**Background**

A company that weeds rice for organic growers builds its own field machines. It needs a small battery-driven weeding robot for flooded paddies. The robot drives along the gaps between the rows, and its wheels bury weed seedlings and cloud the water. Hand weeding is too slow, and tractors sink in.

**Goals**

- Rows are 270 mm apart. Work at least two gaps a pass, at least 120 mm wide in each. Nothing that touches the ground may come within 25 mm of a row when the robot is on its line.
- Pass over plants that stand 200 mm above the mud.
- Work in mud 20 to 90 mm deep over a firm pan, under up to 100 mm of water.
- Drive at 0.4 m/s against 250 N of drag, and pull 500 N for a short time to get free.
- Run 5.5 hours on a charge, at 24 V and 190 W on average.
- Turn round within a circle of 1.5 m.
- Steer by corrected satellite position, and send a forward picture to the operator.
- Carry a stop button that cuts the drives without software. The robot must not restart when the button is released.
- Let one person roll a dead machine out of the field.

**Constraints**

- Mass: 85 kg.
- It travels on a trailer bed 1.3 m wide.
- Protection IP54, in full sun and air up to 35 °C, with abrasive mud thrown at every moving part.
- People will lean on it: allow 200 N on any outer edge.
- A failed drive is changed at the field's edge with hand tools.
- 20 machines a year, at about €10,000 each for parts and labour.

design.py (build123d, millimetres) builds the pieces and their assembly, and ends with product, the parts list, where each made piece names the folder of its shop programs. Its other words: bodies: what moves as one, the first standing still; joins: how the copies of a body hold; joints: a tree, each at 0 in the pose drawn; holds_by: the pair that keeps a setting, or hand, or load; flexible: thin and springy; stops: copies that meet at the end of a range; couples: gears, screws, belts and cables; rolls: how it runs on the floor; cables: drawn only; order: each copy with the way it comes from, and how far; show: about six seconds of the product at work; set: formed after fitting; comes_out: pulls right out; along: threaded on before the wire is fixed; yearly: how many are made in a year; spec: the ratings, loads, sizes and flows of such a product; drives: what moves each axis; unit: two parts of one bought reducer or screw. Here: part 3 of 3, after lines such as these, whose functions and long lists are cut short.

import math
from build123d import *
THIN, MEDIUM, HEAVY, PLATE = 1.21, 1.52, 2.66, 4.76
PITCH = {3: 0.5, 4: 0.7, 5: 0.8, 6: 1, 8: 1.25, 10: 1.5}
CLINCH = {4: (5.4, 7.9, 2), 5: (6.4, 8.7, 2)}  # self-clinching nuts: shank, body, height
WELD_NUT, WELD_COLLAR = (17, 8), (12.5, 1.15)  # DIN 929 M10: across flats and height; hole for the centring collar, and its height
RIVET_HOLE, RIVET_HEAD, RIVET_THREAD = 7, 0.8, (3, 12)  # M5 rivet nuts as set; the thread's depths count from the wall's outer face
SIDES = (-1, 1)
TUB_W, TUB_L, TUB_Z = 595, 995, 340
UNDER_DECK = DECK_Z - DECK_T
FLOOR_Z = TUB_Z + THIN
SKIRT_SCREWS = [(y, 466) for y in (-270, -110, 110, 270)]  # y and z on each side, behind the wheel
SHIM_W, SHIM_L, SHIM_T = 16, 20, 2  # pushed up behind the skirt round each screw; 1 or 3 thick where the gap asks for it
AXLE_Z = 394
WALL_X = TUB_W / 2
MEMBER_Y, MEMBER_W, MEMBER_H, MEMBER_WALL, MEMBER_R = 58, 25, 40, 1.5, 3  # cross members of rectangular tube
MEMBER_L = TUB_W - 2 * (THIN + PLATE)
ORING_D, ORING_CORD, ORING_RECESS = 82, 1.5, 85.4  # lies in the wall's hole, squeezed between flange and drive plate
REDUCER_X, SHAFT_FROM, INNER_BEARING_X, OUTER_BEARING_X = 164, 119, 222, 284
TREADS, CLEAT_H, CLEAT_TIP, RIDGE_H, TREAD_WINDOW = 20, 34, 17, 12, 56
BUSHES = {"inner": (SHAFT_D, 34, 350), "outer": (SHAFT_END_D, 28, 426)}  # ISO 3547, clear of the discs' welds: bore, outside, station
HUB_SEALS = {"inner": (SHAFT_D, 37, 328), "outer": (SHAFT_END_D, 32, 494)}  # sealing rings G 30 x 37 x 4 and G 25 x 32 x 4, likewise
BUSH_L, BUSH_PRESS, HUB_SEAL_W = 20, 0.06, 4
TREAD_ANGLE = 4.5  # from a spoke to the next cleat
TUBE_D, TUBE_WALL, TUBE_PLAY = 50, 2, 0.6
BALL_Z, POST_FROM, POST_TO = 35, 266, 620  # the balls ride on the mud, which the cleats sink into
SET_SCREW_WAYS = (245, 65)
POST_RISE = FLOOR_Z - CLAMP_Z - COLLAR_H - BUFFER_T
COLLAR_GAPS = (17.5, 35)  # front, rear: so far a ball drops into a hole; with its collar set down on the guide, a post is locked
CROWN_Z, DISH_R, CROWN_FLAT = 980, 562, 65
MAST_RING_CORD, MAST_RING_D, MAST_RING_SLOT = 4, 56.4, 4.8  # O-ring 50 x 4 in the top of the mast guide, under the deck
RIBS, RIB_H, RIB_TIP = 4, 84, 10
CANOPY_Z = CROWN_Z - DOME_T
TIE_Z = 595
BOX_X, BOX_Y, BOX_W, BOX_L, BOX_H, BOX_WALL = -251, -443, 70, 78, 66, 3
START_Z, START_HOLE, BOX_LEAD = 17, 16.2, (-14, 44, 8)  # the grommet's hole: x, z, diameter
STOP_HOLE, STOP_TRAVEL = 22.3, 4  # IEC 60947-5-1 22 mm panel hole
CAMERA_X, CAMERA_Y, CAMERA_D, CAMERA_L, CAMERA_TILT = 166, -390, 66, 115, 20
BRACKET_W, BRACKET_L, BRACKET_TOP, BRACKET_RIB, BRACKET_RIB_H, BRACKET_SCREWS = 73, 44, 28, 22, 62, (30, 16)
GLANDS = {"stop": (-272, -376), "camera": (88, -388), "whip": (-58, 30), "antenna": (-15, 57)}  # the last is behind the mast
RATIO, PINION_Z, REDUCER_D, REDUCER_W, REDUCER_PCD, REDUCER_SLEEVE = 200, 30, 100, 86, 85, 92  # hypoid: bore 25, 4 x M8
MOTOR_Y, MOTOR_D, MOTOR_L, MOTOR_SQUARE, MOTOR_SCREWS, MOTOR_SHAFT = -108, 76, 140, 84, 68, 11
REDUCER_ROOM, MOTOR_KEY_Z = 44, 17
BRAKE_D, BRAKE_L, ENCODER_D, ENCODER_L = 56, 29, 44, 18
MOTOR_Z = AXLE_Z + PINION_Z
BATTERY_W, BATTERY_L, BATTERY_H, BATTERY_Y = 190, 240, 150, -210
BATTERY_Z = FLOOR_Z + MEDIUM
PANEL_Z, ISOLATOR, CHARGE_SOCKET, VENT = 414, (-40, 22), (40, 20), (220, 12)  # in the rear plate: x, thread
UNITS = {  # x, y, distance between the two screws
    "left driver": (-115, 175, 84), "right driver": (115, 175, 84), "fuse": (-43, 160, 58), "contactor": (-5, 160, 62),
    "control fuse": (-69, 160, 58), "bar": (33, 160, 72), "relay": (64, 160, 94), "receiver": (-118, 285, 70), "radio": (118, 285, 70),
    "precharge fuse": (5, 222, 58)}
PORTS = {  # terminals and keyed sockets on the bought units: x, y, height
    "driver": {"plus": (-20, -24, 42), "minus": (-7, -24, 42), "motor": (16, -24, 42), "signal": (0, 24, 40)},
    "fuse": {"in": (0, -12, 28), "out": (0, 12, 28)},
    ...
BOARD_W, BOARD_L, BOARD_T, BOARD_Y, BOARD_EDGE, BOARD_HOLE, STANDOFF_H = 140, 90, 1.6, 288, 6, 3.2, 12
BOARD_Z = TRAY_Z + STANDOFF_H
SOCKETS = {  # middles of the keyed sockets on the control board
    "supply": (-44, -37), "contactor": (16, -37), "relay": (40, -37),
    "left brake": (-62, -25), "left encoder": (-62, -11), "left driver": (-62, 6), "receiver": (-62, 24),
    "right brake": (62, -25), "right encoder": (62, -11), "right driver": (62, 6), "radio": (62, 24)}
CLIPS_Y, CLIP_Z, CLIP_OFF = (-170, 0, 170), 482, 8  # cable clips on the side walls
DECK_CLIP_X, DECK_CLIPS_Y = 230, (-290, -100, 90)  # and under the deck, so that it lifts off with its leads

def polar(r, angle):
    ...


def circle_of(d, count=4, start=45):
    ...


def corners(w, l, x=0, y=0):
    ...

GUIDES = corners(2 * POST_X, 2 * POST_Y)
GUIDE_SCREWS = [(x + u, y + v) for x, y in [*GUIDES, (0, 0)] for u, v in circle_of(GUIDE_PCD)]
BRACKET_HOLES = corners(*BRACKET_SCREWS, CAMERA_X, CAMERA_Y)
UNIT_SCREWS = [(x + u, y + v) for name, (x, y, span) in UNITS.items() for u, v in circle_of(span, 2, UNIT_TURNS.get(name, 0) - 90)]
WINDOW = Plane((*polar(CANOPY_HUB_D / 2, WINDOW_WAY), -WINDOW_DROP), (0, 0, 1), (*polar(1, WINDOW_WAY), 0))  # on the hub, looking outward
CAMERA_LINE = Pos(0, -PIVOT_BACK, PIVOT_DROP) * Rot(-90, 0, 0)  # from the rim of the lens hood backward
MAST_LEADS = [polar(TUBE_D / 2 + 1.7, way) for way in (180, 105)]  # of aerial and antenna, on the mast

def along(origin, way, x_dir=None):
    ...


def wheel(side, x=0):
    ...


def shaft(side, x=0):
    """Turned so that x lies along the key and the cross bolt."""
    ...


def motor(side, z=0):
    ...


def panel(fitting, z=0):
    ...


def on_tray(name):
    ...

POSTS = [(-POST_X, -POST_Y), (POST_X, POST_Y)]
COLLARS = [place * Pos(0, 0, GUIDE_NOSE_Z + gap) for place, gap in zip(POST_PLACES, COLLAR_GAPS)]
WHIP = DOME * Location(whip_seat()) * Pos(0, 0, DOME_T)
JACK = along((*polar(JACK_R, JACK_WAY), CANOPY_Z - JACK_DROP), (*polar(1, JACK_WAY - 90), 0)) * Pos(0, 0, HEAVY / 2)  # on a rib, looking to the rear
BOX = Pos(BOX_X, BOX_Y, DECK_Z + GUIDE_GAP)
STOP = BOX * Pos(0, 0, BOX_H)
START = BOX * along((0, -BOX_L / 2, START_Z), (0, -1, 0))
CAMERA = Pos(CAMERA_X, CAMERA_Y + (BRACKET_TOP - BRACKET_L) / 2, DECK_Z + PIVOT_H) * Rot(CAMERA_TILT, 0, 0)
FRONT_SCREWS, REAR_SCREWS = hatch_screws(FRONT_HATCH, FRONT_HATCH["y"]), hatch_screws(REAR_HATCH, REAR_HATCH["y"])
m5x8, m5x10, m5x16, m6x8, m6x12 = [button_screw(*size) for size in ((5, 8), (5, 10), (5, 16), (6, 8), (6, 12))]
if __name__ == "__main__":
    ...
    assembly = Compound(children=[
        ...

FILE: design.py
        *[CAMERA * along((s * BRACKET_W / 2, 0, 0), (s, 0, 0)) * m6x12 for s in SIDES],  # Camera screw
    ])


# ---------------------------------------------------------------- wiring


def lead(d, colour, *points):
    """A cable on the frame along straight runs, each corner rounded to four diameters."""
    points = [Vector(*p) for p in points]
    ways = [(b - a).normalized() for a, b in zip(points, points[1:])]
    through = [(points[0], ways[0])]
    for corner, a, b in zip(points[1:], ways, ways[1:]):
        back = 4 * d * math.tan(math.radians(a.get_angle(b)) / 2)
        through += [(corner - a * back, a), (corner + b * back, b)]
    through.append((points[-1], ways[-1]))
    return {"d": d, "finish": f"{colour} rubber", "through": [["frame", [round(v, 2) for v in p], [round(v, 3) for v in w]] for p, w in through]}


def port(name, terminal):
    return spot(on_tray(name), *PORTS[name.split()[-1]][terminal])


def socket(name):
    return SOCKETS[name][0], BOARD_Y + SOCKETS[name][1], BOARD_Z + BOARD_T


def pole(name):
    x, y, z = PORTS["battery"][name]
    return x, BATTERY_Y + y + 10, BATTERY_Z + z


def above(point, z):
    return point[0], point[1], z


def bridge(d, colour, a, b, z, *bends):
    """Up from one terminal, across at the height z by way of the bends, and down onto the other."""
    return lead(d, colour, a, *[above(point, z) for point in (a, *bends, b)], b)


def spot(place, *point):
    return tuple((place * Pos(*point)).position)


def wall_run(side, z, end):
    """Back through the clips on a side wall, then across and down onto a terminal."""
    x = side * (WALL_X - THIN - CLIP_OFF)
    return [(x, CLIPS_Y[0] - 50, z), (x, end[1], z), above(end, z), end]


def deck_run(side, gland, end):
    """Down through a gland, back through the clips under the deck, then across and down onto a socket under the rear hatch."""
    x, z = side * DECK_CLIP_X, UNDER_DECK - CLIP_OFF
    return [(*gland, z - 18), (x, gland[1] + 20, z - 18), (x, DECK_CLIPS_Y[0] - 25, z), (x, end[1], z), above(end, z), end]


def drive_cables(side, hand):
    outlet, brake = spot(motor(side), MOTOR_D / 2 + 14, 0, -80), spot(motor(side, -MOTOR_L), BRAKE_D / 2 + 4, 0, -18)
    encoder = spot(motor(side, -MOTOR_L - BRAKE_L - ENCODER_L), 12, 0, -6)
    driver, wall = f"{hand} driver", side * (WALL_X - THIN - CLIP_OFF)
    power, plus, minus = (port(driver, name) for name in ("motor", "plus", "minus"))
    before = [(20, 100), (plus[0], 100)]  # both leads pass round the units between the drivers
    beside = [(UNITS["bar"][0], 222), (minus[0], 222)] if side > 0 else [(0, 108), (minus[0], 108)]
    return [
        lead(8, "black", outlet, (outlet[0], 40, outlet[2]), above(power, outlet[2]), power),
        lead(4, "grey", brake, above(brake, CLIP_Z + 14), (wall, brake[1], CLIP_Z), *wall_run(side, CLIP_Z, socket(f"{hand} brake"))[1:]),
        lead(4, "grey", encoder, (encoder[0], encoder[1] - 20, encoder[2]), (wall, encoder[1] - 20, CLIP_Z - 6),
             *wall_run(side, CLIP_Z - 6, socket(f"{hand} encoder"))[1:]),
        bridge(4, "grey", socket(driver), port(driver, "signal"), 434),
        bridge(5, "red", port("contactor", "out"), plus, 459 + 5 * side, *before),
        bridge(5, "black", port("bar", hand), minus, 459 + 19 * side, *beside),
    ]


def power_cables():
    plus, minus, charge = pole("plus"), pole("minus"), pole("charge")
    stud_in, stud_out = (spot(panel(ISOLATOR), x, 0, -50) for x in (-12, 12))
    fuse_in, fuse_out, main, bar = port("fuse", "in"), port("fuse", "out"), port("contactor", "in"), port("bar", "battery")
    inlet = spot(panel(CHARGE_SOCKET), 0, 0, -24)
    return [
        lead(7, "red", plus, (plus[0], 70, plus[2]), above(fuse_in, plus[2]), fuse_in),
        lead(7, "red", fuse_out, above(fuse_out, 490), (stud_in[0], 340, 490), (stud_in[0], 410, PANEL_Z), stud_in),
        lead(7, "red", stud_out, (stud_out[0], 410, PANEL_Z), (stud_out[0], 340, 480), above(main, 480), main),
        lead(7, "black", minus, (minus[0], 70, minus[2]), above(bar, minus[2]), bar),
        lead(6, "black", charge, (charge[0], 330, charge[2]), (inlet[0], 430, PANEL_Z), inlet),
        bridge(5, "red", main, port("control fuse", "in"), 450, UNITS["fuse"][:2]),
        bridge(3, "red", port("control fuse", "out"), socket("supply"), 412),
        bridge(3, "black", port("bar", "board"), socket("supply"), 418, (-25, 205)),
        bridge(3, "grey", socket("contactor"), port("contactor", "coil"), 442),
        bridge(5, "red", port("contactor", "out"), port("precharge fuse", "in"), 448),
        bridge(2, "red", port("precharge fuse", "out"), socket("contactor"), 408),
        bridge(3, "grey", port("contactor", "mirror"), port("relay", "mirror"), 488),
        bridge(4, "grey", socket("relay"), port("relay", "board"), 490),
    ]


def signal_cables():
    hole, stop, lens, whip, sky = spot(BOX, BOX_LEAD[0], BOX_L / 2, BOX_LEAD[1]), *(GLANDS[name] for name in ("stop", "camera", "whip", "antenna"))
    rear, foot = CAMERA * CAMERA_LINE * Pos(0, 16, CAMERA_L + 6), spot(WHIP, 0, 0, -14)
    aerial, antenna, drop = port("radio", "aerial"), port("receiver", "antenna"), spot(JACK, 0, 0, 30)
    window = spot(Pos(0, 0, CANOPY_Z) * Location(WINDOW), 0, 0, 35)
    left, back = MAST_LEADS
    return [
        lead(4, "red", (hole[0], BOX_Y + 10, hole[2]), (hole[0], hole[1] + 4, hole[2]), (*stop, hole[2]), *deck_run(-1, stop, port("relay", "buttons"))),
        lead(3, "grey", spot(START, 0, 0, -20), spot(START, 0, 0, -62), spot(BOX, 0, 23, BOX_LEAD[1]), spot(BOX, 0, 10, BOX_LEAD[1])),
        lead(4, "grey", spot(rear, 0, 0, 0), spot(rear, 0, 0, 24), (160, -300, 618), (*lens, 586), *deck_run(1, lens, port("radio", "camera"))),
        lead(3, "black", foot, spot(WHIP, 0, 0, -50), (*left, 854), (*left, TIE_Z - 14), (*whip, TIE_Z - 26), (*whip, 502), (whip[0], 70, 507),
             above(aerial, 507), aerial),
        lead(2, "black", (0, 0, CROWN_Z), (0, 0, window[2]), window, spot(JACK, 0, 0, -48), spot(JACK, 0, 0, -18)),
        lead(3, "black", spot(JACK, 0, 0, 11), drop, above(drop, 884), (*back, 854), (*back, TIE_Z - 14), (*sky, TIE_Z - 26), (*sky, 429),
             (-80, 110, 429), (-80, 230, 429), above(antenna, 429), antenna),
        bridge(4, "grey", socket("receiver"), port("receiver", "data"), 419),
        bridge(4, "grey", socket("radio"), port("radio", "data"), 419),
    ]


# ---------------------------------------------------------------- product

STEEL, SHAFT_STEEL, HARD_STEEL = "stainless steel 304", "stainless steel 316", "stainless steel 420"
ALLOY, ALLOY_SHEET, ACETAL = "aluminium 6061-T6", "aluminium 5052-H32", "acetal (POM)"
MOTOR = "DC motor 24 V 250 W 3000 rpm 0.8 N m, with 1 N m spring brake and 100-line encoder"
REDUCER = "right-angle helical-hypoid reducer 200:1, 85 % efficient, 90 N m rated, 140 N m peak, hollow shaft 25"
RUBBER_BUSH, JACK_UNIT = "bonded rubber-metal bush 10 x 25 x 25/28, 2 kN", "coaxial feed-through M10 x 1 with its nut, SMA at both ends"
BEARING = "ball bearing 6206-2RS 30 x 62 x 16"
STOP_BUTTON = "emergency stop switch 22 mm, flat 40 mm head on a tall stem, latching, 2 NC"
AERIAL, BUFFER = "collinear whip aerial 2.4 GHz, 400 long, M10 through mount with SMA socket", "rubber buffer mount 20 x 20 M6, two tapped holes"

MAIN_SWITCH, INLET, BREATHER = "battery isolator switch 48 V 100 A, IP66", "charging socket 2-pole 20 A with cap, M20, IP67", "membrane vent M12 x 1.5, IP67"
CABLE_GLAND, PUSH_BUTTON, VIDEO = "cable gland M12 x 1.5, cable 3 to 6 mm, nylon, IP68", "push button 16 mm, 1 NO, 24 V, IP67", "network camera, H.264, 24 V 4 W, IP67"


def made(name, material, finish):
    return {name: {"folder": name.lower().replace(" ", "_"), "material": material, "finish": finish}}


def bought(name, material, finish, grams, threads=()):
    return {"bought": name, "material": material, "finish": finish, "grams": grams, **({"threads": list(threads)} if threads else {})}


def standard(name):
    return {"bought": name, "material": STEEL, "finish": "stainless steel"}


def thread(male, d, pitch, start, end):
    start, end = ((0, 0, p) if isinstance(p, (int, float)) else p for p in (start, end))
    return {"male": male, "d": d, "pitch": pitch, "from": list(start), "to": list(end)}


def copies(name, count, first=1):
    return [f"{name}-{k}" for k in range(first, first + count)]


def of_side(n, name, count=1):
    """The copies of a piece on the left or front (n = 1), or on the right or rear (n = 2)."""
    return copies(name, count, (n - 1) * count + 1)


def put(names, way=None, travel=None, **more):
    names = [names] if isinstance(names, str) else names
    return {"put": names, **({"from": list(way), "travel": travel} if way else {}), **more}


def group(name, *steps):
    return {"group": name, "steps": list(steps)}


def way_of(place):
    return [round(v, 5) for v in Vector(*spot(place, 0, 0, 1)) - place.position]


ABOVE, BELOW, AHEAD, BEHIND = (0, 0, 1), (0, 0, -1), (0, -1, 0), (0, 1, 0)
HANDS, ENDS = ((1, -1, "left"), (2, 1, "right")), ((1, "front"), (2, "rear"))
BUSH_PARTS, HUB_PARTS = ("shell", "rubber", "sleeve"), ("Inner bush", "Outer bush", "Inner hub seal", "Outer hub seal")


def frame_steps():
    """The rim leaves less room than the frame needs, so its pieces are tilted in, or lowered first and then pushed outward."""
    pivot = [-MEMBER_L / 2, 0, FLOOR_Z + MEMBER_H]
    return [
        *[put(name, path=[[30, 0, 0], [0, 0, 220]], turn={"at": pivot, "axis": [0, -1, 0], "angle": 25}) for name in copies("Cross member", 2)],
        *[step for n, side, _ in HANDS for step in (group(f"plate {n}", put(f"Drive plate-{n}"), put(of_side(n, "Weld nut", 4), (-side, 0, 0), 10)),
                                                    put(f"@plate {n}", path=[[0, 0, 45], [-side * 20, 0, 0], [0, 0, 160]]),
                                                    put(of_side(n, "Gusset", 2), path=[[-side * 20, 0, 0], [0, 0, 200]]))],
        put(copies("Torque lug", 4), ABOVE, 200),
    ]


def axle_steps(n, side, hand):
    """The gearmotor is held loose while the axle enters it from outside, and finds its place on the shaft. Its torque arm is bolted last."""
    out, back = (side, 0, 0), (-side, 0, 0)
    inner, outer = zip(of_side(n, "Bearing inner ring", 2), of_side(n, "Bearing outer ring", 2))
    key_way = way_of(shaft(side) * Rot(0, 90, 0))
    *beside, under_head, under_nut = of_side(n, "Lug washer", 4)
    return [
        group(f"{hand} arm", put(f"Reducer bracket-{n}"), put(f"Torque eye-{n}", out, 30), put([f"Bush {name}-{n}" for name in BUSH_PARTS], out, 40)),
        group(f"{hand} motor", put([f"{name}-{n}" for name in ("Motor stator", "Motor rotor", "Brake coil", "Brake disc", "Encoder case", "Encoder disc")]),
              put(f"Motor key-{n}", ABOVE, 50)),
        group(f"{hand} gearmotor", put([f"Reducer {name}-{n}" for name in ("case", "output", "input")]), put(f"@{hand} motor", AHEAD, 40),
              put(of_side(n, "Motor screw", 4), AHEAD, 200), put(f"Key screw-{n}", ABOVE, 70),
              put(f"@{hand} arm", out, 30), put(of_side(n, "Reducer screw", 4), out, 30)),
        put(f"@{hand} gearmotor", ABOVE, 220),
        group(f"{hand} shaft", put(f"Half shaft-{n}"), put(list(inner), back, 130), put(list(outer), out, 260), put(f"Seal sleeve-{n}", out, 240)),
        group(f"{hand} axle", put(f"Bearing housing-{n}"), put(f"@{hand} shaft", back, 340), put(f"Circlip-{n}", back, 110),
              *[put(seal, out, 240) for seal in of_side(n, "Lip seal", 2)], put(f"Grease nipple-{n}", BELOW, 20), put(f"Shaft key-{n}", key_way, 50)),
        put(f"Housing O-ring-{n}", out, 20), put(f"@{hand} axle", out, 200), put(of_side(n, "Housing screw", 4), out, 40),
        *[put(f"End {name}-{n}", path=[[-side * 40, 0, 0], [0, 0, 200]]) for name in ("washer", "screw")],
        put([*beside, under_head], ABOVE, 200), put(f"Bracket screw-{n}", path=[[-side * 80, 0, 0], [0, 0, 200]]),
        *[put(name, path=[[side * 20, 0, 0], [0, 0, 200]]) for name in (under_nut, f"Lug nut-{n}")],
    ]


def wheel_steps(n, side, hand):
    out, back = (side, 0, 0), (-side, 0, 0)
    inner, outer = of_side(n, "Wheel disc", 2)
    treads = [put(name, way_of(wheel(side) * Rot(0, 0, k * 360 / TREADS - TREAD_ANGLE) * Rot(0, 90, 0)), 60) for k, name in enumerate(of_side(n, "Tread", TREADS))]
    head, nut = (way_of(shaft(side) * Rot(0, turn, 0)) for turn in (90, -90))
    under_nut, under_head = of_side(n, "Hub washer", 2)
    return [
        group(f"{hand} wheel", put(f"Wheel hub-{n}"), put(inner, back, 30), put(outer, out, 80), *treads, put(f"Mud shield-{n}", back, 30),
              put(f"Outer bush-{n}", back, 150), put(f"Inner bush-{n}", back, 70), put(f"Inner hub seal-{n}", back, 30), put(f"Outer hub seal-{n}", out, 20),
              put(f"Grease nipple-{n + 2}", path=[[180 * v for v in head], [side * 150, 0, 0]])),
        put(f"@{hand} wheel", out, 240), put(f"Hub cap-{n}", out, 30), put(f"Shaft screw-{n}", out, 30),
        put(under_head, head, 20), put(f"Hub bolt-{n}", head, 60), put(under_nut, nut, 20), put(f"Hub nut-{n}", nut, 20),
    ]


def post_steps(n):
    ways = [(*polar(1, a), 0) for a in SET_SCREW_WAYS]
    return [
        group(f"ball {n}", put(f"Ball bottom-{n}"), put(f"Ball neck-{n}", ABOVE, 110), put(f"Ball top-{n}", ABOVE, 170), put(f"Ball post-{n}", ABOVE, 40),
              put(f"Clamp flange-{n}", ABOVE, 320), put(f"Flange screw-{n}", (*polar(1, SET_SCREW_WAYS[0] + 90), 0), 100), put(f"Clamp screw-{n}", ways[0], 30),
              put(f"Post buffer-{n}", ABOVE, 300)),
        put(f"@ball {n}", BELOW, 320),
        put(f"Collar-{n}", ABOVE, 90), *[put(name, way, 30) for name, way in zip(of_side(n, "Collar screw", 2), ways)], put(f"Post plug-{n}", ABOVE, 20),
    ]


HATCH_SCREWS = len(FRONT_SCREWS)
DECK_NUTS, UNIT_NUTS = copies("Deck nut", 2 * HATCH_SCREWS + len(BRACKET_HOLES)), copies("Unit nut", len(UNIT_SCREWS))
WALL_CLIPS, DECK_CLIPS = copies("Cable clip", 2 * len(CLIPS_Y)), copies("Cable clip", 2 * len(DECK_CLIPS_Y), 2 * len(CLIPS_Y) + 1)
WHIP_WAY, JACK_OUT = way_of(WHIP), way_of(JACK)
order = [
    put("Tub-1"), put(copies("Doubler", 4), ABOVE, 200), put(["Front plate-1", "Rear plate-1"], ABOVE, 200), *frame_steps(),
    group("tray", put("Battery tray-1"), put(copies("Tray nut", 2), BELOW, 10)), put("@tray", ABOVE, 200),
    *[step for hand in HANDS for step in axle_steps(*hand)],
    *[put(f"{name}-{n}", path=[[0, 0, 4], [0, -math.copysign(20, y), 0], [0, 0, 200]]) for n, (_, y) in enumerate(GUIDES, 1) for name in ("Floor gasket", "Post guide")],
    put("Floor gasket-5", ABOVE, 200), put("Mast guide-1", ABOVE, 200), put(copies("Guide gasket", 5), ABOVE, 20),
    put(copies("Floor screw", len(GUIDE_SCREWS)), BELOW, 20),  # left slack until the deck is on, so that the guides can lean to its holes
    put("Mast-1", ABOVE, 130), put("Mast bolt-1", path=[[0, 100, 0], [0, 0, 500]]), put("Mast nut-1", path=[[0, -40, 0], [0, 0, 500]]),
    put("Mast O-ring-1", ABOVE, 450),
    put(["Isolator-1"], AHEAD, 30), put("Isolator nut-1", BEHIND, 30), put("Isolator key-1", BEHIND, 30),
    put(["Charging socket-1", "Vent-1"], BEHIND, 40), put(["Socket nut-1", "Vent nut-1"], AHEAD, 30),
    *[put(of_side(n, "Cable clip", len(CLIPS_Y)), path=[[-side * 20, 0, 0], [0, 0, 70]]) for n, side, _ in HANDS],
    *[put(of_side(n, "Skirt nut", len(SKIRT_SCREWS)), (side, 0, 0), 25) for n, side, _ in HANDS],
    *[put([*of_side(n, "Mount plate", 2), f"Mount rubber-{n}"], ABOVE, 200) for n in range(1, 5)],
    put(copies("Mount washer", 4), BELOW, 10), put(copies("Mount screw", 4), BELOW, 20),
    group("electronics", put("Electronics plate-1"), put(UNIT_NUTS + copies("Standoff", 6), BELOW, 20),
          put([*copies("Motor driver", 2), "Main fuse-1", "Control fuse-1", "Precharge fuse-1", "Contactor-1", "Minus bar-1", "Safety relay-1",
               "Satellite receiver-1", "Radio-1", "Control board-1"], ABOVE, 30),
          put(copies("Unit screw", len(UNIT_SCREWS)) + copies("Board screw", 6), ABOVE, 20)),
    put("@electronics", ABOVE, 200), put(copies("Mount screw", 4, 5), ABOVE, 20),
    put("Battery-1", ABOVE, 200), group("strap", put("Battery strap-1"), put("Battery pad-1", BELOW, 130)),
    put("@strap", ABOVE, 150), put(copies("Strap screw", 2), ABOVE, 20),
    group("stop box", put("Stop box-1"), put(copies("Box insert", 4), BELOW, 20), put("Grommet-1", BEHIND, 10),
          put("Start button-1", AHEAD, 30), put("Start button nut-1", path=[[0, 22, 0], [0, 0, -40]]),
          put(["Stop button body-1", "Stop button head-1"], ABOVE, 30), put("Stop button ring-1", BELOW, 70), put("Stop button contacts-1", BELOW, 70)),
    group("deck", put("Deck-1"), put(DECK_NUTS, BELOW, 10), put("Deck gasket-1", BELOW, 80),
          put(copies("Gland", len(GLANDS)), ABOVE, 20), put(copies("Gland nut", len(GLANDS)), BELOW, 20), put(DECK_CLIPS, BELOW, 20),
          put("Box gasket-1", ABOVE, 10), put("@stop box", ABOVE, 30), put(copies("Box screw", 4), BELOW, 20),
          put(["Left camera bracket-1", "Right camera bracket-1"], ABOVE, 20), put(copies("Yoke screw", 4), ABOVE, 20)),
    put("@deck", ABOVE, 520), put(copies("Deck screw", len(GUIDE_SCREWS)), ABOVE, 450),
    *[put(of_side(n, "Skirt screw", len(SKIRT_SCREWS)), (side, 0, 0), 25) for n, side, _ in HANDS],
    put(copies("Skirt shim", 2 * len(SKIRT_SCREWS)), BELOW, 130),  # then the skirt screws are tightened
    put(["Camera-1", "Camera lens-1"], ABOVE, 60), put("Camera screw-1", (-1, 0, 0), 20), put("Camera screw-2", (1, 0, 0), 20),
    put(["Front gasket-1", "Rear gasket-1"], ABOVE, 30), put(copies("Front spacer", HATCH_SCREWS) + copies("Rear spacer", HATCH_SCREWS), ABOVE, 20),
    put(["Front hatch-1", "Rear hatch-1"], ABOVE, 30), put(copies("Front hatch screw", HATCH_SCREWS) + copies("Rear hatch screw", HATCH_SCREWS), ABOVE, 30),
    *post_steps(1), *post_steps(2),
    *[step for hand in HANDS for step in wheel_steps(*hand)],
    group("canopy", put("Dome-1"), put("Canopy hub-1", BELOW, 200), put(copies("Crown screw", 4), ABOVE, 20), put(copies("Canopy rib", RIBS), BELOW, 200),
          *[put(name, path=[[reach * v for v in JACK_OUT], [0, 0, -200]]) for name, reach in (("Antenna socket-1", 30), ("Antenna nut-1", -25))],
          put("Satellite antenna-1", ABOVE, 30),  # its tail is led out of the hub's window, and plugged in at the rib
          put(["Aerial foot-1", "Aerial whip-1"], WHIP_WAY, 30), put("Aerial nut-1", [-v for v in WHIP_WAY], 20)),
    put("@canopy", ABOVE, 200), put("Mast bolt-2", path=[[0, -90, 0], [0, 0, -160], [0, -600, 0]]),
    put("Mast nut-2", path=[[0, 40, 0], [0, 0, -160], [0, 600, 0]]),
    put("Canopy screw-1", path=[[15, 0, 0], [0, 0, -180], [0, 600, 0]]), put("Cable tie-1", in_place="tied"),
]

joins = [
    # TIG welds in 304. Seams in the skin, round the drive plates and round their nuts are run through; the wheel discs are welded on the shoulders' side
    # Weld also fills the reliefs at the corners of tub and rim, which are drawn open
    *[[name, "Tub-1", "weld"] for name in ("Front plate-1", "Rear plate-1", "Battery tray-1", *copies("Drive plate", 2), *copies("Cross member", 2))],
    *[[f"Doubler-{k}", name, "weld"] for k in range(1, 5) for name in ("Tub-1", "Front plate-1" if k % 2 else "Rear plate-1")],
    *[[name, f"Drive plate-{n}", "weld"] for n in (1, 2) for name in of_side(n, "Weld nut", 4)],
    *[[f"Gusset-{k}", f"Cross member-{2 - k % 2}", "weld"] for k in range(1, 5)],
    *[[f"Gusset-{k}", f"Drive plate-{(k + 1) // 2}", "weld"] for k in range(1, 5)],
    *[[name, "Cross member-2", "weld"] for name in copies("Torque lug", 4)],
    *[[f"Torque eye-{n}", f"Reducer bracket-{n}", "weld"] for n in (1, 2)],
    *[[a, b, "weld"] for a in copies("Cross member", 2) for b in copies("Drive plate", 2)],
    *[[name, disc, "weld"] for n in (1, 2) for disc in of_side(n, "Wheel disc", 2) for name in (f"Wheel hub-{n}", *of_side(n, "Tread", TREADS))],
    *[[f"Ball {a}-{n}", f"Ball {b}-{n}", "weld"] for n in (1, 2) for a, b in (("bottom", "neck"), ("bottom", "top"), ("top", "neck"), ("neck", "post"))],
    # TIG welds in aluminium. Weld also fills the reliefs at the deck's corners, which are drawn open
    *[[rib, name, "weld"] for rib in copies("Canopy rib", RIBS) for name in ("Dome-1", "Canopy hub-1")],
    *[[name, "Battery tray-1", "press"] for name in copies("Tray nut", 2)],
    *[[name, "Deck-1", "press"] for name in DECK_NUTS],
    *[[name, "Electronics plate-1", "press"] for name in UNIT_NUTS + copies("Standoff", 6)],
    *[[name, "Stop box-1", "press"] for name in copies("Box insert", 4)],
    *[[name, "Tub-1", "crimp"] for name in copies("Skirt nut", 2 * len(SKIRT_SCREWS))],
    # press fits
    *[[name, f"Half shaft-{n}", "press"] for n in (1, 2) for name in of_side(n, "Bearing inner ring", 2)],
    *[[name, f"Bearing housing-{n}", "press"] for n in (1, 2) for name in of_side(n, "Lip seal", 2)],
    *[[f"{a}-{n}", f"{b}-{n}", "press"] for n in (1, 2) for a, b in (("Post plug", "Ball post"), ("Post buffer", "Ball post"), ("Bush shell", "Torque eye"))],
    *[[f"{name}-{n}", f"Wheel hub-{n}", "press"] for n in (1, 2) for name in ("Mud shield", *HUB_PARTS)],
    # medium retaining compound keeps the outer rings from creeping in the aluminium; shoulder and circlip take the thrust
    *[[name, f"Bearing housing-{n}", "glue"] for n in (1, 2) for name in of_side(n, "Bearing outer ring", 2)],
    # it also holds and seals the sleeves, which come off when they are warmed
    *[[f"Seal sleeve-{n}", f"Half shaft-{n}", "glue"] for n in (1, 2)],
    # self-adhesive backs
    ["Deck gasket-1", "Deck-1", "glue"], ["Battery pad-1", "Battery strap-1", "glue"], ["Satellite antenna-1", "Dome-1", "glue"],
    *[[name, "Tub-1", "glue"] for name in WALL_CLIPS], *[[name, "Deck-1", "glue"] for name in DECK_CLIPS],
    ["Cable tie-1", "Mast-1", "tie"],
    ["Isolator key-1", "Isolator-1", "press"],
]

product = {
    "name": "Paddy field weeding robot",
    "yearly": 20,
    "pieces": {
        **{k: v for name in ("Tub", "Front plate", "Rear plate", "Drive plate", "Cross member", "Battery tray", "Battery strap",
                             "Gusset", "Torque lug", "Reducer bracket", "Torque eye", "End washer", "Doubler", "Wheel disc", "Wheel hub", "Tread", "Ball bottom",
                             "Ball top", "Ball neck", "Ball post", "Mast", "Left camera bracket", "Right camera bracket")
           for k, v in made(name, STEEL, "stainless steel").items()},
        **made("Half shaft", SHAFT_STEEL, "stainless steel"), **made("Seal sleeve", HARD_STEEL, "stainless steel"),
        **{k: v for name in ("Deck gasket", "Front gasket", "Rear gasket", "Battery pad") for k, v in made(name, "foam", "black foam").items()},
        **{k: v for name in ("Guide gasket", "Floor gasket", "Box gasket") for k, v in made(name, "rubber EPDM", "black rubber").items()},  # 40 Shore A
        **made("Bearing housing", ALLOY, "aluminium"), **made("Hub cap", ALLOY, "aluminium"), **made("Canopy hub", ALLOY, "aluminium"),
        **made("Dome", ALLOY_SHEET, "aluminium"), **made("Canopy rib", ALLOY_SHEET, "aluminium"), **made("Electronics plate", ALLOY_SHEET, "aluminium"),
        **{k: v for name in ("Deck", "Front hatch", "Rear hatch") for k, v in made(name, ALLOY_SHEET, "aluminium").items()},
        **made("Post guide", ACETAL, "#1f3560 plastic"), **made("Mast guide", ACETAL, "#1f3560 plastic"),
        **made("Collar", ACETAL, "#e9e4d2 plastic"), **made("Clamp flange", ACETAL, "#e9e4d2 plastic"), **made("Mud shield", ACETAL, "black plastic"),
        **made("Post buffer", "rubber EPDM", "black rubber"),  # 60 Shore A
        **made("Stop box", "PA12", "#78b1b6 paint"), **made("Control board", "FR4", "green"),
        "Bearing inner ring": bought(BEARING, "bearing steel 100Cr6", "bright steel", 65),
        "Bearing outer ring": bought(BEARING, "bearing steel 100Cr6", "bright steel", 135),
        "Lip seal": bought("rotary shaft seal 35 x 52 x 7, type A, nbr, stainless spring", "rubber NBR", "black rubber", 18),
        "Grease nipple": bought("grease nipple M6, DIN 71412 A, straight, stainless", STEEL, "stainless steel", 3, [thread(True, 6, PITCH[6], 0, -5.5)]),
        **{f"{name.title()} bush": bought(f"wrapped bronze bush {d} x {out} x {BUSH_L} with grease pockets, ISO 3547", "phosphor bronze", "bronze", grams)
           for (name, (d, out, _)), grams in zip(BUSHES.items(), (35, 22))},
        **{f"{name.title()} hub seal": bought(f"single-lip grease seal G {d} x {out} x {HUB_SEAL_W}, nbr", "rubber NBR", "black rubber", 2)
           for name, (d, out, _) in HUB_SEALS.items()},
        "Bush shell": bought(RUBBER_BUSH, "mild steel S235", "zinc steel", 22), "Bush rubber": bought(RUBBER_BUSH, "rubber NR", "black rubber", 6),
        "Bush sleeve": bought(RUBBER_BUSH, "mild steel S235", "zinc steel", 21),
        "Circlip": {**bought("bore circlip DIN 472 62 x 2, groove 65 x 2.15", "spring steel", "blackened spring steel", 12), "flexible": True},
        "Weld nut": bought(f"hexagon weld nut M10, {WELD_NUT[0]} across flats, stainless", STEEL, "stainless steel", 10,
                           [thread(False, 10, PITCH[10], -WELD_COLLAR[1], WELD_NUT[1] - WELD_COLLAR[1])]),
        "Tray nut": bought("self-clinching nut M5, hardened stainless", STEEL, "stainless steel", 0.7, [thread(False, 5, PITCH[5], -0.9, CLINCH[5][2])]),
        "Deck nut": bought("closed-end self-clinching nut M5, hardened stainless", STEEL, "stainless steel", 2, [thread(False, 5, PITCH[5], -0.9, 8)]),
        "Skirt nut": {**bought("closed-end blind rivet nut M5 with a sealing ring, sheet 0.5-3, stainless", STEEL, "stainless steel", 3,
                               [thread(False, 5, PITCH[5], -RIVET_THREAD[0], -RIVET_THREAD[1])]), "set": True},
        "Skirt shim": bought(f"slotted shim for M5, {SHIM_W} x {SHIM_L} x {SHIM_T}, stainless", STEEL, "stainless steel", 4),
        **{name: bought(f"flanged button head screw M5 x {length}, ISO 7380-2, stainless", STEEL, "stainless steel", grams, [thread(True, 5, PITCH[5], 0, -length)])
           for name, length, grams in (("Skirt screw", 16, 3.5), ("Deck screw", 16, 3.5))},
        "Hub bolt": bought("shoulder screw 10 x 40, M8, ISO 7379, stainless", STEEL, "stainless steel", 39, [thread(True, 8, PITCH[8], -2.8, -13)]),
        "Front spacer": bought("spacer 8 x 5.3 x 2", ALLOY, "aluminium", 0.2), "Rear spacer": bought("spacer 8 x 5.3 x 7", ALLOY, "aluminium", 0.5),
        "Mount washer": bought("sealing washer 6.4 x 12, stainless with a bonded EPDM lip", STEEL, "stainless steel", 1),
        "Grommet": bought("sealing grommet for an 8 mm hole, cable 4", "rubber EPDM", "black rubber", 0.5),
        "Mast O-ring": {"bought": f"ORING {TUBE_D}x{MAST_RING_CORD}", "material": "rubber EPDM", "finish": "black rubber"},
        "Housing O-ring": {"bought": f"ORING {ORING_D}x{ORING_CORD}", "material": "rubber NBR", "finish": "black rubber"},
        "Shaft key": bought("drive key 8 x 7 x 50, round ends", "steel C45", "bright steel", 21),
        "Motor key": bought("drive key 4 x 4 x 16, round ends", "steel C45", "bright steel", 2),
        "Reducer case": bought(REDUCER, "aluminium A380", "#4f6f96 paint", 1900, [
            *[thread(False, 8, PITCH[8], (s * REDUCER_W / 2, y, z), (s * (REDUCER_W / 2 - 12), y, z)) for s in SIDES for y, z in circle_of(REDUCER_PCD)],
            *[thread(False, 6, 1, (x, MOTOR_Y, z), (x, MOTOR_Y + 12, z)) for x, z in corners(MOTOR_SCREWS, MOTOR_SCREWS, 0, PINION_Z)]]),
        "Reducer output": bought(REDUCER, "case-hardening steel 16MnCr5", "bright steel", 1200),
        "Reducer input": bought(REDUCER, "case-hardening steel 16MnCr5", "bright steel", 700, [thread(False, 4, 0.7, (12, 0, MOTOR_KEY_Z), (7.3, 0, MOTOR_KEY_Z))]),
        "Motor stator": bought(MOTOR, "mild steel S235", "black paint", 1500),
        "Motor rotor": bought(MOTOR, "electrical steel M400-50A", "copper", 950),
        "Brake coil": bought(MOTOR, "mild steel S235", "zinc steel", 305),
        "Brake disc": bought(MOTOR, "mild steel S235", "dark grey", 25),
        "Encoder case": bought(MOTOR, "PA6-GF30", "black plastic", 35),
        "Encoder disc": bought(MOTOR, STEEL, "stainless steel", 8),
        "Battery": bought("LiFePO4 battery 25.6 V 50 Ah, 60 A, with protection board, thermistors, a fused 20 A charge port and two carrying straps",
                          "ABS V0", "#2c3e55 plastic", 10500),
        "Motor driver": bought("DC motor driver 24 V 30 A, fused, current limit, PWM, direction and enable inputs, current and fault outputs",
                               ALLOY, "black anodised aluminium", 220),
        "Main fuse": bought("MIDI fuse 40 A 58 V in a covered holder", "PA6-GF30 V0", "black plastic", 55),
        "Control fuse": bought("blade fuse 5 A 32 V in a covered holder", "PA6-GF30 V0", "black plastic", 35),
        "Precharge fuse": bought("blade fuse 1 A 32 V in a covered holder", "PA6-GF30 V0", "black plastic", 35),
        "Contactor": bought("DC contactor 100 A with a mirror contact, coil 24 V 4 W", "PA6-GF30 V0", "light grey plastic", 200),
        "Safety relay": bought("safety relay 24 V 2 W, two channels with cross-fault check, monitored reset, 2 NO 6 A", "PA6-GF30 V0", "yellow plastic", 190),
        "Minus bar": bought("bus bar 100 A, four studs, on an insulating base", "PA6-GF30 V0", "black plastic", 70),
        "Satellite receiver": bought("RTK satellite receiver with inertial unit, 5 V 1 W", ALLOY, "#b03028 paint", 90),
        "Radio": bought("2.4 GHz data link 20 Mbit/s, Ethernet and serial ports, 24 V 5 W", ALLOY, "dark grey paint", 110),
        "Satellite antenna": bought("low-profile multi-band satellite antenna, adhesive base, 150 mm tail from below with SMA plug, IP67", "ASA", "#5c9be6 plastic", 90),
        "Antenna socket": bought(JACK_UNIT, "brass C360", "chrome", 10, [thread(True, 10, 1, 0, -11)]),
        "Antenna nut": bought(JACK_UNIT, "brass C360", "chrome", 3, [thread(False, 10, 1, 0, 4)]),
        "Aerial foot": bought(AERIAL, "brass C360", "chrome", 35, [thread(True, 10, 1, 0, -14)]),
        "Aerial whip": bought(AERIAL, "stainless spring steel 301", "black plastic", 30),
        "Aerial nut": bought(AERIAL, "brass C360", "chrome", 3, [thread(False, 10, 1, 0, 4)]),
        "Isolator": bought(MAIN_SWITCH, "PA6-GF30", "black plastic", 110, [thread(True, ISOLATOR[1], 1.5, -THIN, 14)]),
        "Isolator key": bought(MAIN_SWITCH, "PA6", "red plastic", 10),
        "Isolator nut": bought(MAIN_SWITCH, "PA6", "black plastic", 4, [thread(False, ISOLATOR[1], 1.5, 0, 6)]),
        "Charging socket": bought(INLET, "PA6", "black plastic", 25, [thread(True, CHARGE_SOCKET[1], 1.5, 0, -24)]),
        "Socket nut": bought(INLET, "PA6", "black plastic", 2, [thread(False, CHARGE_SOCKET[1], 1.5, 0, 5)]),
        "Vent": bought(BREATHER, "PA6", "light grey plastic", 3, [thread(True, 12, 1.5, 0, -8)]),
        "Vent nut": bought(BREATHER, "PA6", "light grey plastic", 1, [thread(False, 12, 1.5, 0, 5)]),
        "Gland": bought(CABLE_GLAND, "PA6", "light grey plastic", 4, [thread(True, 12, 1.5, 0, -8)]),
        "Gland nut": bought(CABLE_GLAND, "PA6", "light grey plastic", 1, [thread(False, 12, 1.5, 0, 5)]),
        "Stop button body": bought(STOP_BUTTON, "zinc", "chrome", 30, [thread(True, 22, 1.5, 0, -13)]),
        "Stop button head": bought(STOP_BUTTON, "PA6", "#e02a22 plastic", 14),
        "Stop button ring": bought(STOP_BUTTON, "PA6", "grey plastic", 4, [thread(False, 22, 1.5, 0, 6)]),
        "Stop button contacts": bought(STOP_BUTTON, "PA6", "grey plastic", 28),
        "Start button": bought(PUSH_BUTTON, "PA6", "black plastic", 10, [thread(True, 16, 1, 0, -20)]),
        "Start button nut": bought(PUSH_BUTTON, "brass C360", "chrome", 3, [thread(False, 16, 1, 0, 3)]),
        "Camera": bought(VIDEO, ALLOY, "#3d403e paint", 380,
                         [thread(False, 6, 1, (s * (BRACKET_W / 2 - HEAVY), 0, 0), (s * (BRACKET_W / 2 - 14), 0, 0)) for s in SIDES]),
        "Camera lens": bought(VIDEO, "glass", "#24130f plastic", 35),
        "Mount plate": bought(BUFFER, "mild steel S235", "zinc steel", 6, [thread(False, 6, 1, 0, 6)]),
        "Mount rubber": bought(BUFFER, "rubber NR", "black rubber", 6),
        "Post plug": bought("hollow rubber bung 47 x 15", "rubber EPDM", "black rubber", 15),
        "Cable tie": bought("cable tie 4.8 x 250, nylon", "PA6", "black plastic", 2),
        "Cable clip": bought("self-adhesive cable clip 23 x 10, nylon", "PA6", "black plastic", 3),
        "Box insert": {"bought": "INSERT M4x8"}, "Standoff": standard(f"STANDOFF M3x{STANDOFF_H}"),
        # Medium thread locker holds the screws of drive and canopy, and seals the housing screws; those in acetal have a locking patch
        **{name: standard(size) for size, names in {
            "CLINCH M4": ["Unit nut"], "ISO7040 M8": ["Hub nut", "Mast nut"], "ISO7040 M10": ["Lug nut"],
            "ISO7089 M10": ["Hub washer", "Lug washer"],
            "ISO4762 M3x6": ["Board screw"], "ISO4762 M4x10": ["Unit screw", "Box screw"], "ISO4762 M6x20": ["Motor screw"], "ISO4762 M6x80": ["Flange screw"],
            "ISO4762 M8x16": ["Reducer screw"], "ISO4762 M8x20": ["Shaft screw", "End screw"], "ISO4762 M8x80": ["Mast bolt"],
            "ISO4762 M10x30": ["Housing screw"], "ISO4762 M10x60": ["Bracket screw"], "ISO7380 M5x8": ["Crown screw"],
            "ISO7380 M5x10": ["Strap screw", "Front hatch screw", "Yoke screw"], "ISO7380 M5x16": ["Rear hatch screw", "Floor screw"],
            "ISO7380 M6x8": ["Mount screw"], "ISO7380 M6x12": ["Camera screw"],
            "ISO4026 M4x5": ["Key screw"], "ISO4026 M8x10": ["Canopy screw"], "ISO4026 M8x25": ["Collar screw", "Clamp screw"]}.items() for name in names},
    },
    "bodies": {
        "frame": ["Tub-1"],
        **{f"{hand} wheel": [*[f"{name}-{n}" for name in ("Half shaft", "Shaft key", "Seal sleeve", "Shaft screw", "Reducer output", "End washer", "End screw",
                                                          "Wheel hub", *HUB_PARTS, "Hub cap", "Mud shield", "Hub bolt", "Hub nut")],
                             f"Grease nipple-{n + 2}", *of_side(n, "Hub washer", 2), *of_side(n, "Bearing inner ring", 2),
                             *of_side(n, "Wheel disc", 2), *of_side(n, "Tread", TREADS)] for n, _, hand in HANDS},
        **{f"{hand} rotor": [f"{name}-{n}" for name in ("Motor rotor", "Motor key", "Key screw", "Reducer input", "Brake disc", "Encoder disc")] for n, _, hand in HANDS},
        **{f"{end} ball": [f"{name}-{n}" for name in ("Ball bottom", "Ball top", "Ball neck", "Ball post", "Post plug", "Clamp flange", "Flange screw", "Clamp screw",
                                                       "Post buffer")] for n, end in ENDS},
        **{f"{end} collar": [f"Collar-{n}", *of_side(n, "Collar screw", 2)] for n, end in ENDS},
        "stop head": ["Stop button head-1"],
    },
    "joins": joins,
    "joints": [
        *[{"name": f"{hand} wheel", "type": "hinge", "on": "frame", "moves": f"{hand} wheel", "at": [side * OUTER_BEARING_X, 0, AXLE_Z], "axis": [1, 0, 0]}
          for _, side, hand in HANDS],
        *[{"name": f"{hand} rotor", "type": "hinge", "on": "frame", "moves": f"{hand} rotor", "at": [side * REDUCER_X, MOTOR_Y, MOTOR_Z], "axis": [0, 1, 0]}
          for _, side, hand in HANDS],
        # Each ball is drawn lying on the mud, and falls to its collar where there is none. When the drives pitch the body onto it, it rises 3 mm to its buffer
        *[{"name": f"{end} post", "type": "slide", "on": "frame", "moves": f"{end} ball", "at": [x, y, TUB_Z], "axis": [0, 0, -1], "range": [-POST_RISE, gap],
           "holds_by": "load"} for (_, end), (x, y), gap in zip(ENDS, POSTS, COLLAR_GAPS)],
        *[{"name": f"{end} collar", "type": "slide", "on": f"{end} ball", "moves": f"{end} collar", "at": list(place.position), "axis": [0, 0, 1],
           "range": [-gap, POST_TO - place.position.Z + 1], "comes_out": True, "holds_by": [f"Collar screw-{2 * n}", f"Ball post-{n}"]}
          for (n, end), place, gap in zip(ENDS, COLLARS, COLLAR_GAPS)],
        {"name": "stop button", "type": "slide", "on": "frame", "moves": "stop head", "at": list(spot(STOP, 0, 0, 18)), "axis": [0, 0, -1], "range": [0, STOP_TRAVEL],
         "holds_by": ["Stop button head-1", "Stop button body-1"]},
    ],
    "stops": [
        {"joint": "front post", "at": -POST_RISE, "between": ["Post buffer-1", "Post guide-1"]},
        {"joint": "front post", "at": COLLAR_GAPS[0], "between": ["Collar-1", "Post guide-1"]},
        {"joint": "rear post", "at": -POST_RISE, "between": ["Post buffer-2", "Post guide-4"]},
        {"joint": "rear post", "at": COLLAR_GAPS[1], "between": ["Collar-2", "Post guide-4"]},
    ],
    "couples": [{"follows": f"{hand} rotor", "drive": f"{hand} wheel", "ratio": RATIO, "between": [f"Reducer input-{n}", f"Reducer output-{n}"], "unit": True}
                for n, _, hand in HANDS],
    # The motor's 0.8 N m at 13 A x 200 x 0.85 is 136 N m. The drivers are limited to 12.5 A, 130 N m, which the motor bears and its brake holds;
    # the reducer sets the rated torque. 3000 rpm is 15 rpm at the wheel. With their cross bolts out, the wheels run free for towing
    "drives": [{"joint": f"{hand} wheel", "by": [f"Motor stator-{n}", f"Motor rotor-{n}"], "rated": 90, "peak": 130, "speed": 90, "brake": True} for n, _, hand in HANDS],
    "rolls": {"along": [0, -1, 0], "wheels": [[f"{hand} wheel", *of_side(n, "Tread", TREADS)] for n, _, hand in HANDS]},
    # Rails
    #   25.6 V, 40 A: battery > main fuse > isolator > contactor > both motor drivers (10 mm2, branches 4 mm2); back by the minus bar
    #   25.6 V, 3 A: contactor's inlet > control fuse > control board's fuse > radio (which feeds the camera), 5 V converter and safety relay
    #   25.6 V safe, 1.5 A: first output of the safety relay > coils of contactor and both brakes, and 47 ohms that charge the drivers before the contactor closes
    #   precharge, 0.55 A: 47 ohms > thin lead > 1 A precharge fuse > 4 mm2 > contactor's outlet; the fuse guards lead, plug and track against the 40 A bus
    #   25.6 V enable, 20 mA: second output of the safety relay > enable input of both drivers
    #   5 V, 1 A: converter on the control board > controller, both encoders, satellite receiver
    # Loads and inputs
    #   each motor: its driver, 12.5 A at most, 2 x 4 mm2 over the reducer; the board's driver socket gives PWM, direction and enable, and reads current and fault
    #   each brake (0.4 A, then held at half voltage) and the contactor (0.2 A): a MOSFET with a flyback diode on the board; the brakes' leads run along the side walls
    #   each encoder: the board's encoder socket, along the side wall; a thermistor on the board lets the controller slow down when the body is hot
    #   stop button (a pair of cores for each contact) and start button: the safety relay, through the left gland. Stop drops contactor, drivers and brakes
    #     without software; they stay off until start is pressed and let go, and only if the contactor's mirror contact shows it open
    #   satellite antenna: receiver, and aerial: radio, both down outside the mast; camera: the radio's Ethernet port, through the right gland
    #   the board's sockets: JST PH for all that takes 5 V; on 24 V, VH for supply and safety relay, and XH with a number of pins to each kind of lead
    #   the leads of deck and canopy unplug under the rear hatch and under the dome
    #   charging socket: the battery's charge port, behind its protection board
    "cables": [*power_cables(), *[cable for _, side, hand in HANDS for cable in drive_cables(side, hand)], *signal_cables()],
    "order": order,
    "show": [
        {"move": {"roll": 1250, "front post": COLLAR_GAPS[0], "rear post": -POST_RISE}, "seconds": 1.5, "steady": True},
        {"move": {"roll": 2500, "front post": -POST_RISE, "rear post": 30}, "seconds": 1.5, "steady": True},
        {"move": {"roll": 0, "front post": 0, "rear post": 0}, "seconds": 3, "steady": True},
        {"move": {"stop button": STOP_TRAVEL}, "seconds": 0.5},
    ],
    "spec": {"grams": 85000,
             "volts": 24, "watts": 190, "run_hours": 5.5, "ip": 54,  # at 0.4 m/s in mud the wheels take 110 W; the skin sheds the 80 W of losses at a rise of 15 K
             # Both drives' 260 N m bear on one ball, 447 from the axle; the body's 35 N m of nose weight add to the front ball's load, and relieve the rear one
             "loads": [*[{"joint": f"{hand} wheel", "newton_metres": 130} for _, _, hand in HANDS],
                       *[{"on": f"Ball bottom-{n}", "newtons": newtons, "way": [0, 0, 1], "at": [x, y, BALL_Z]}
                         for (n, _), (x, y), newtons in zip(ENDS, POSTS, (660, 500))]]},
}
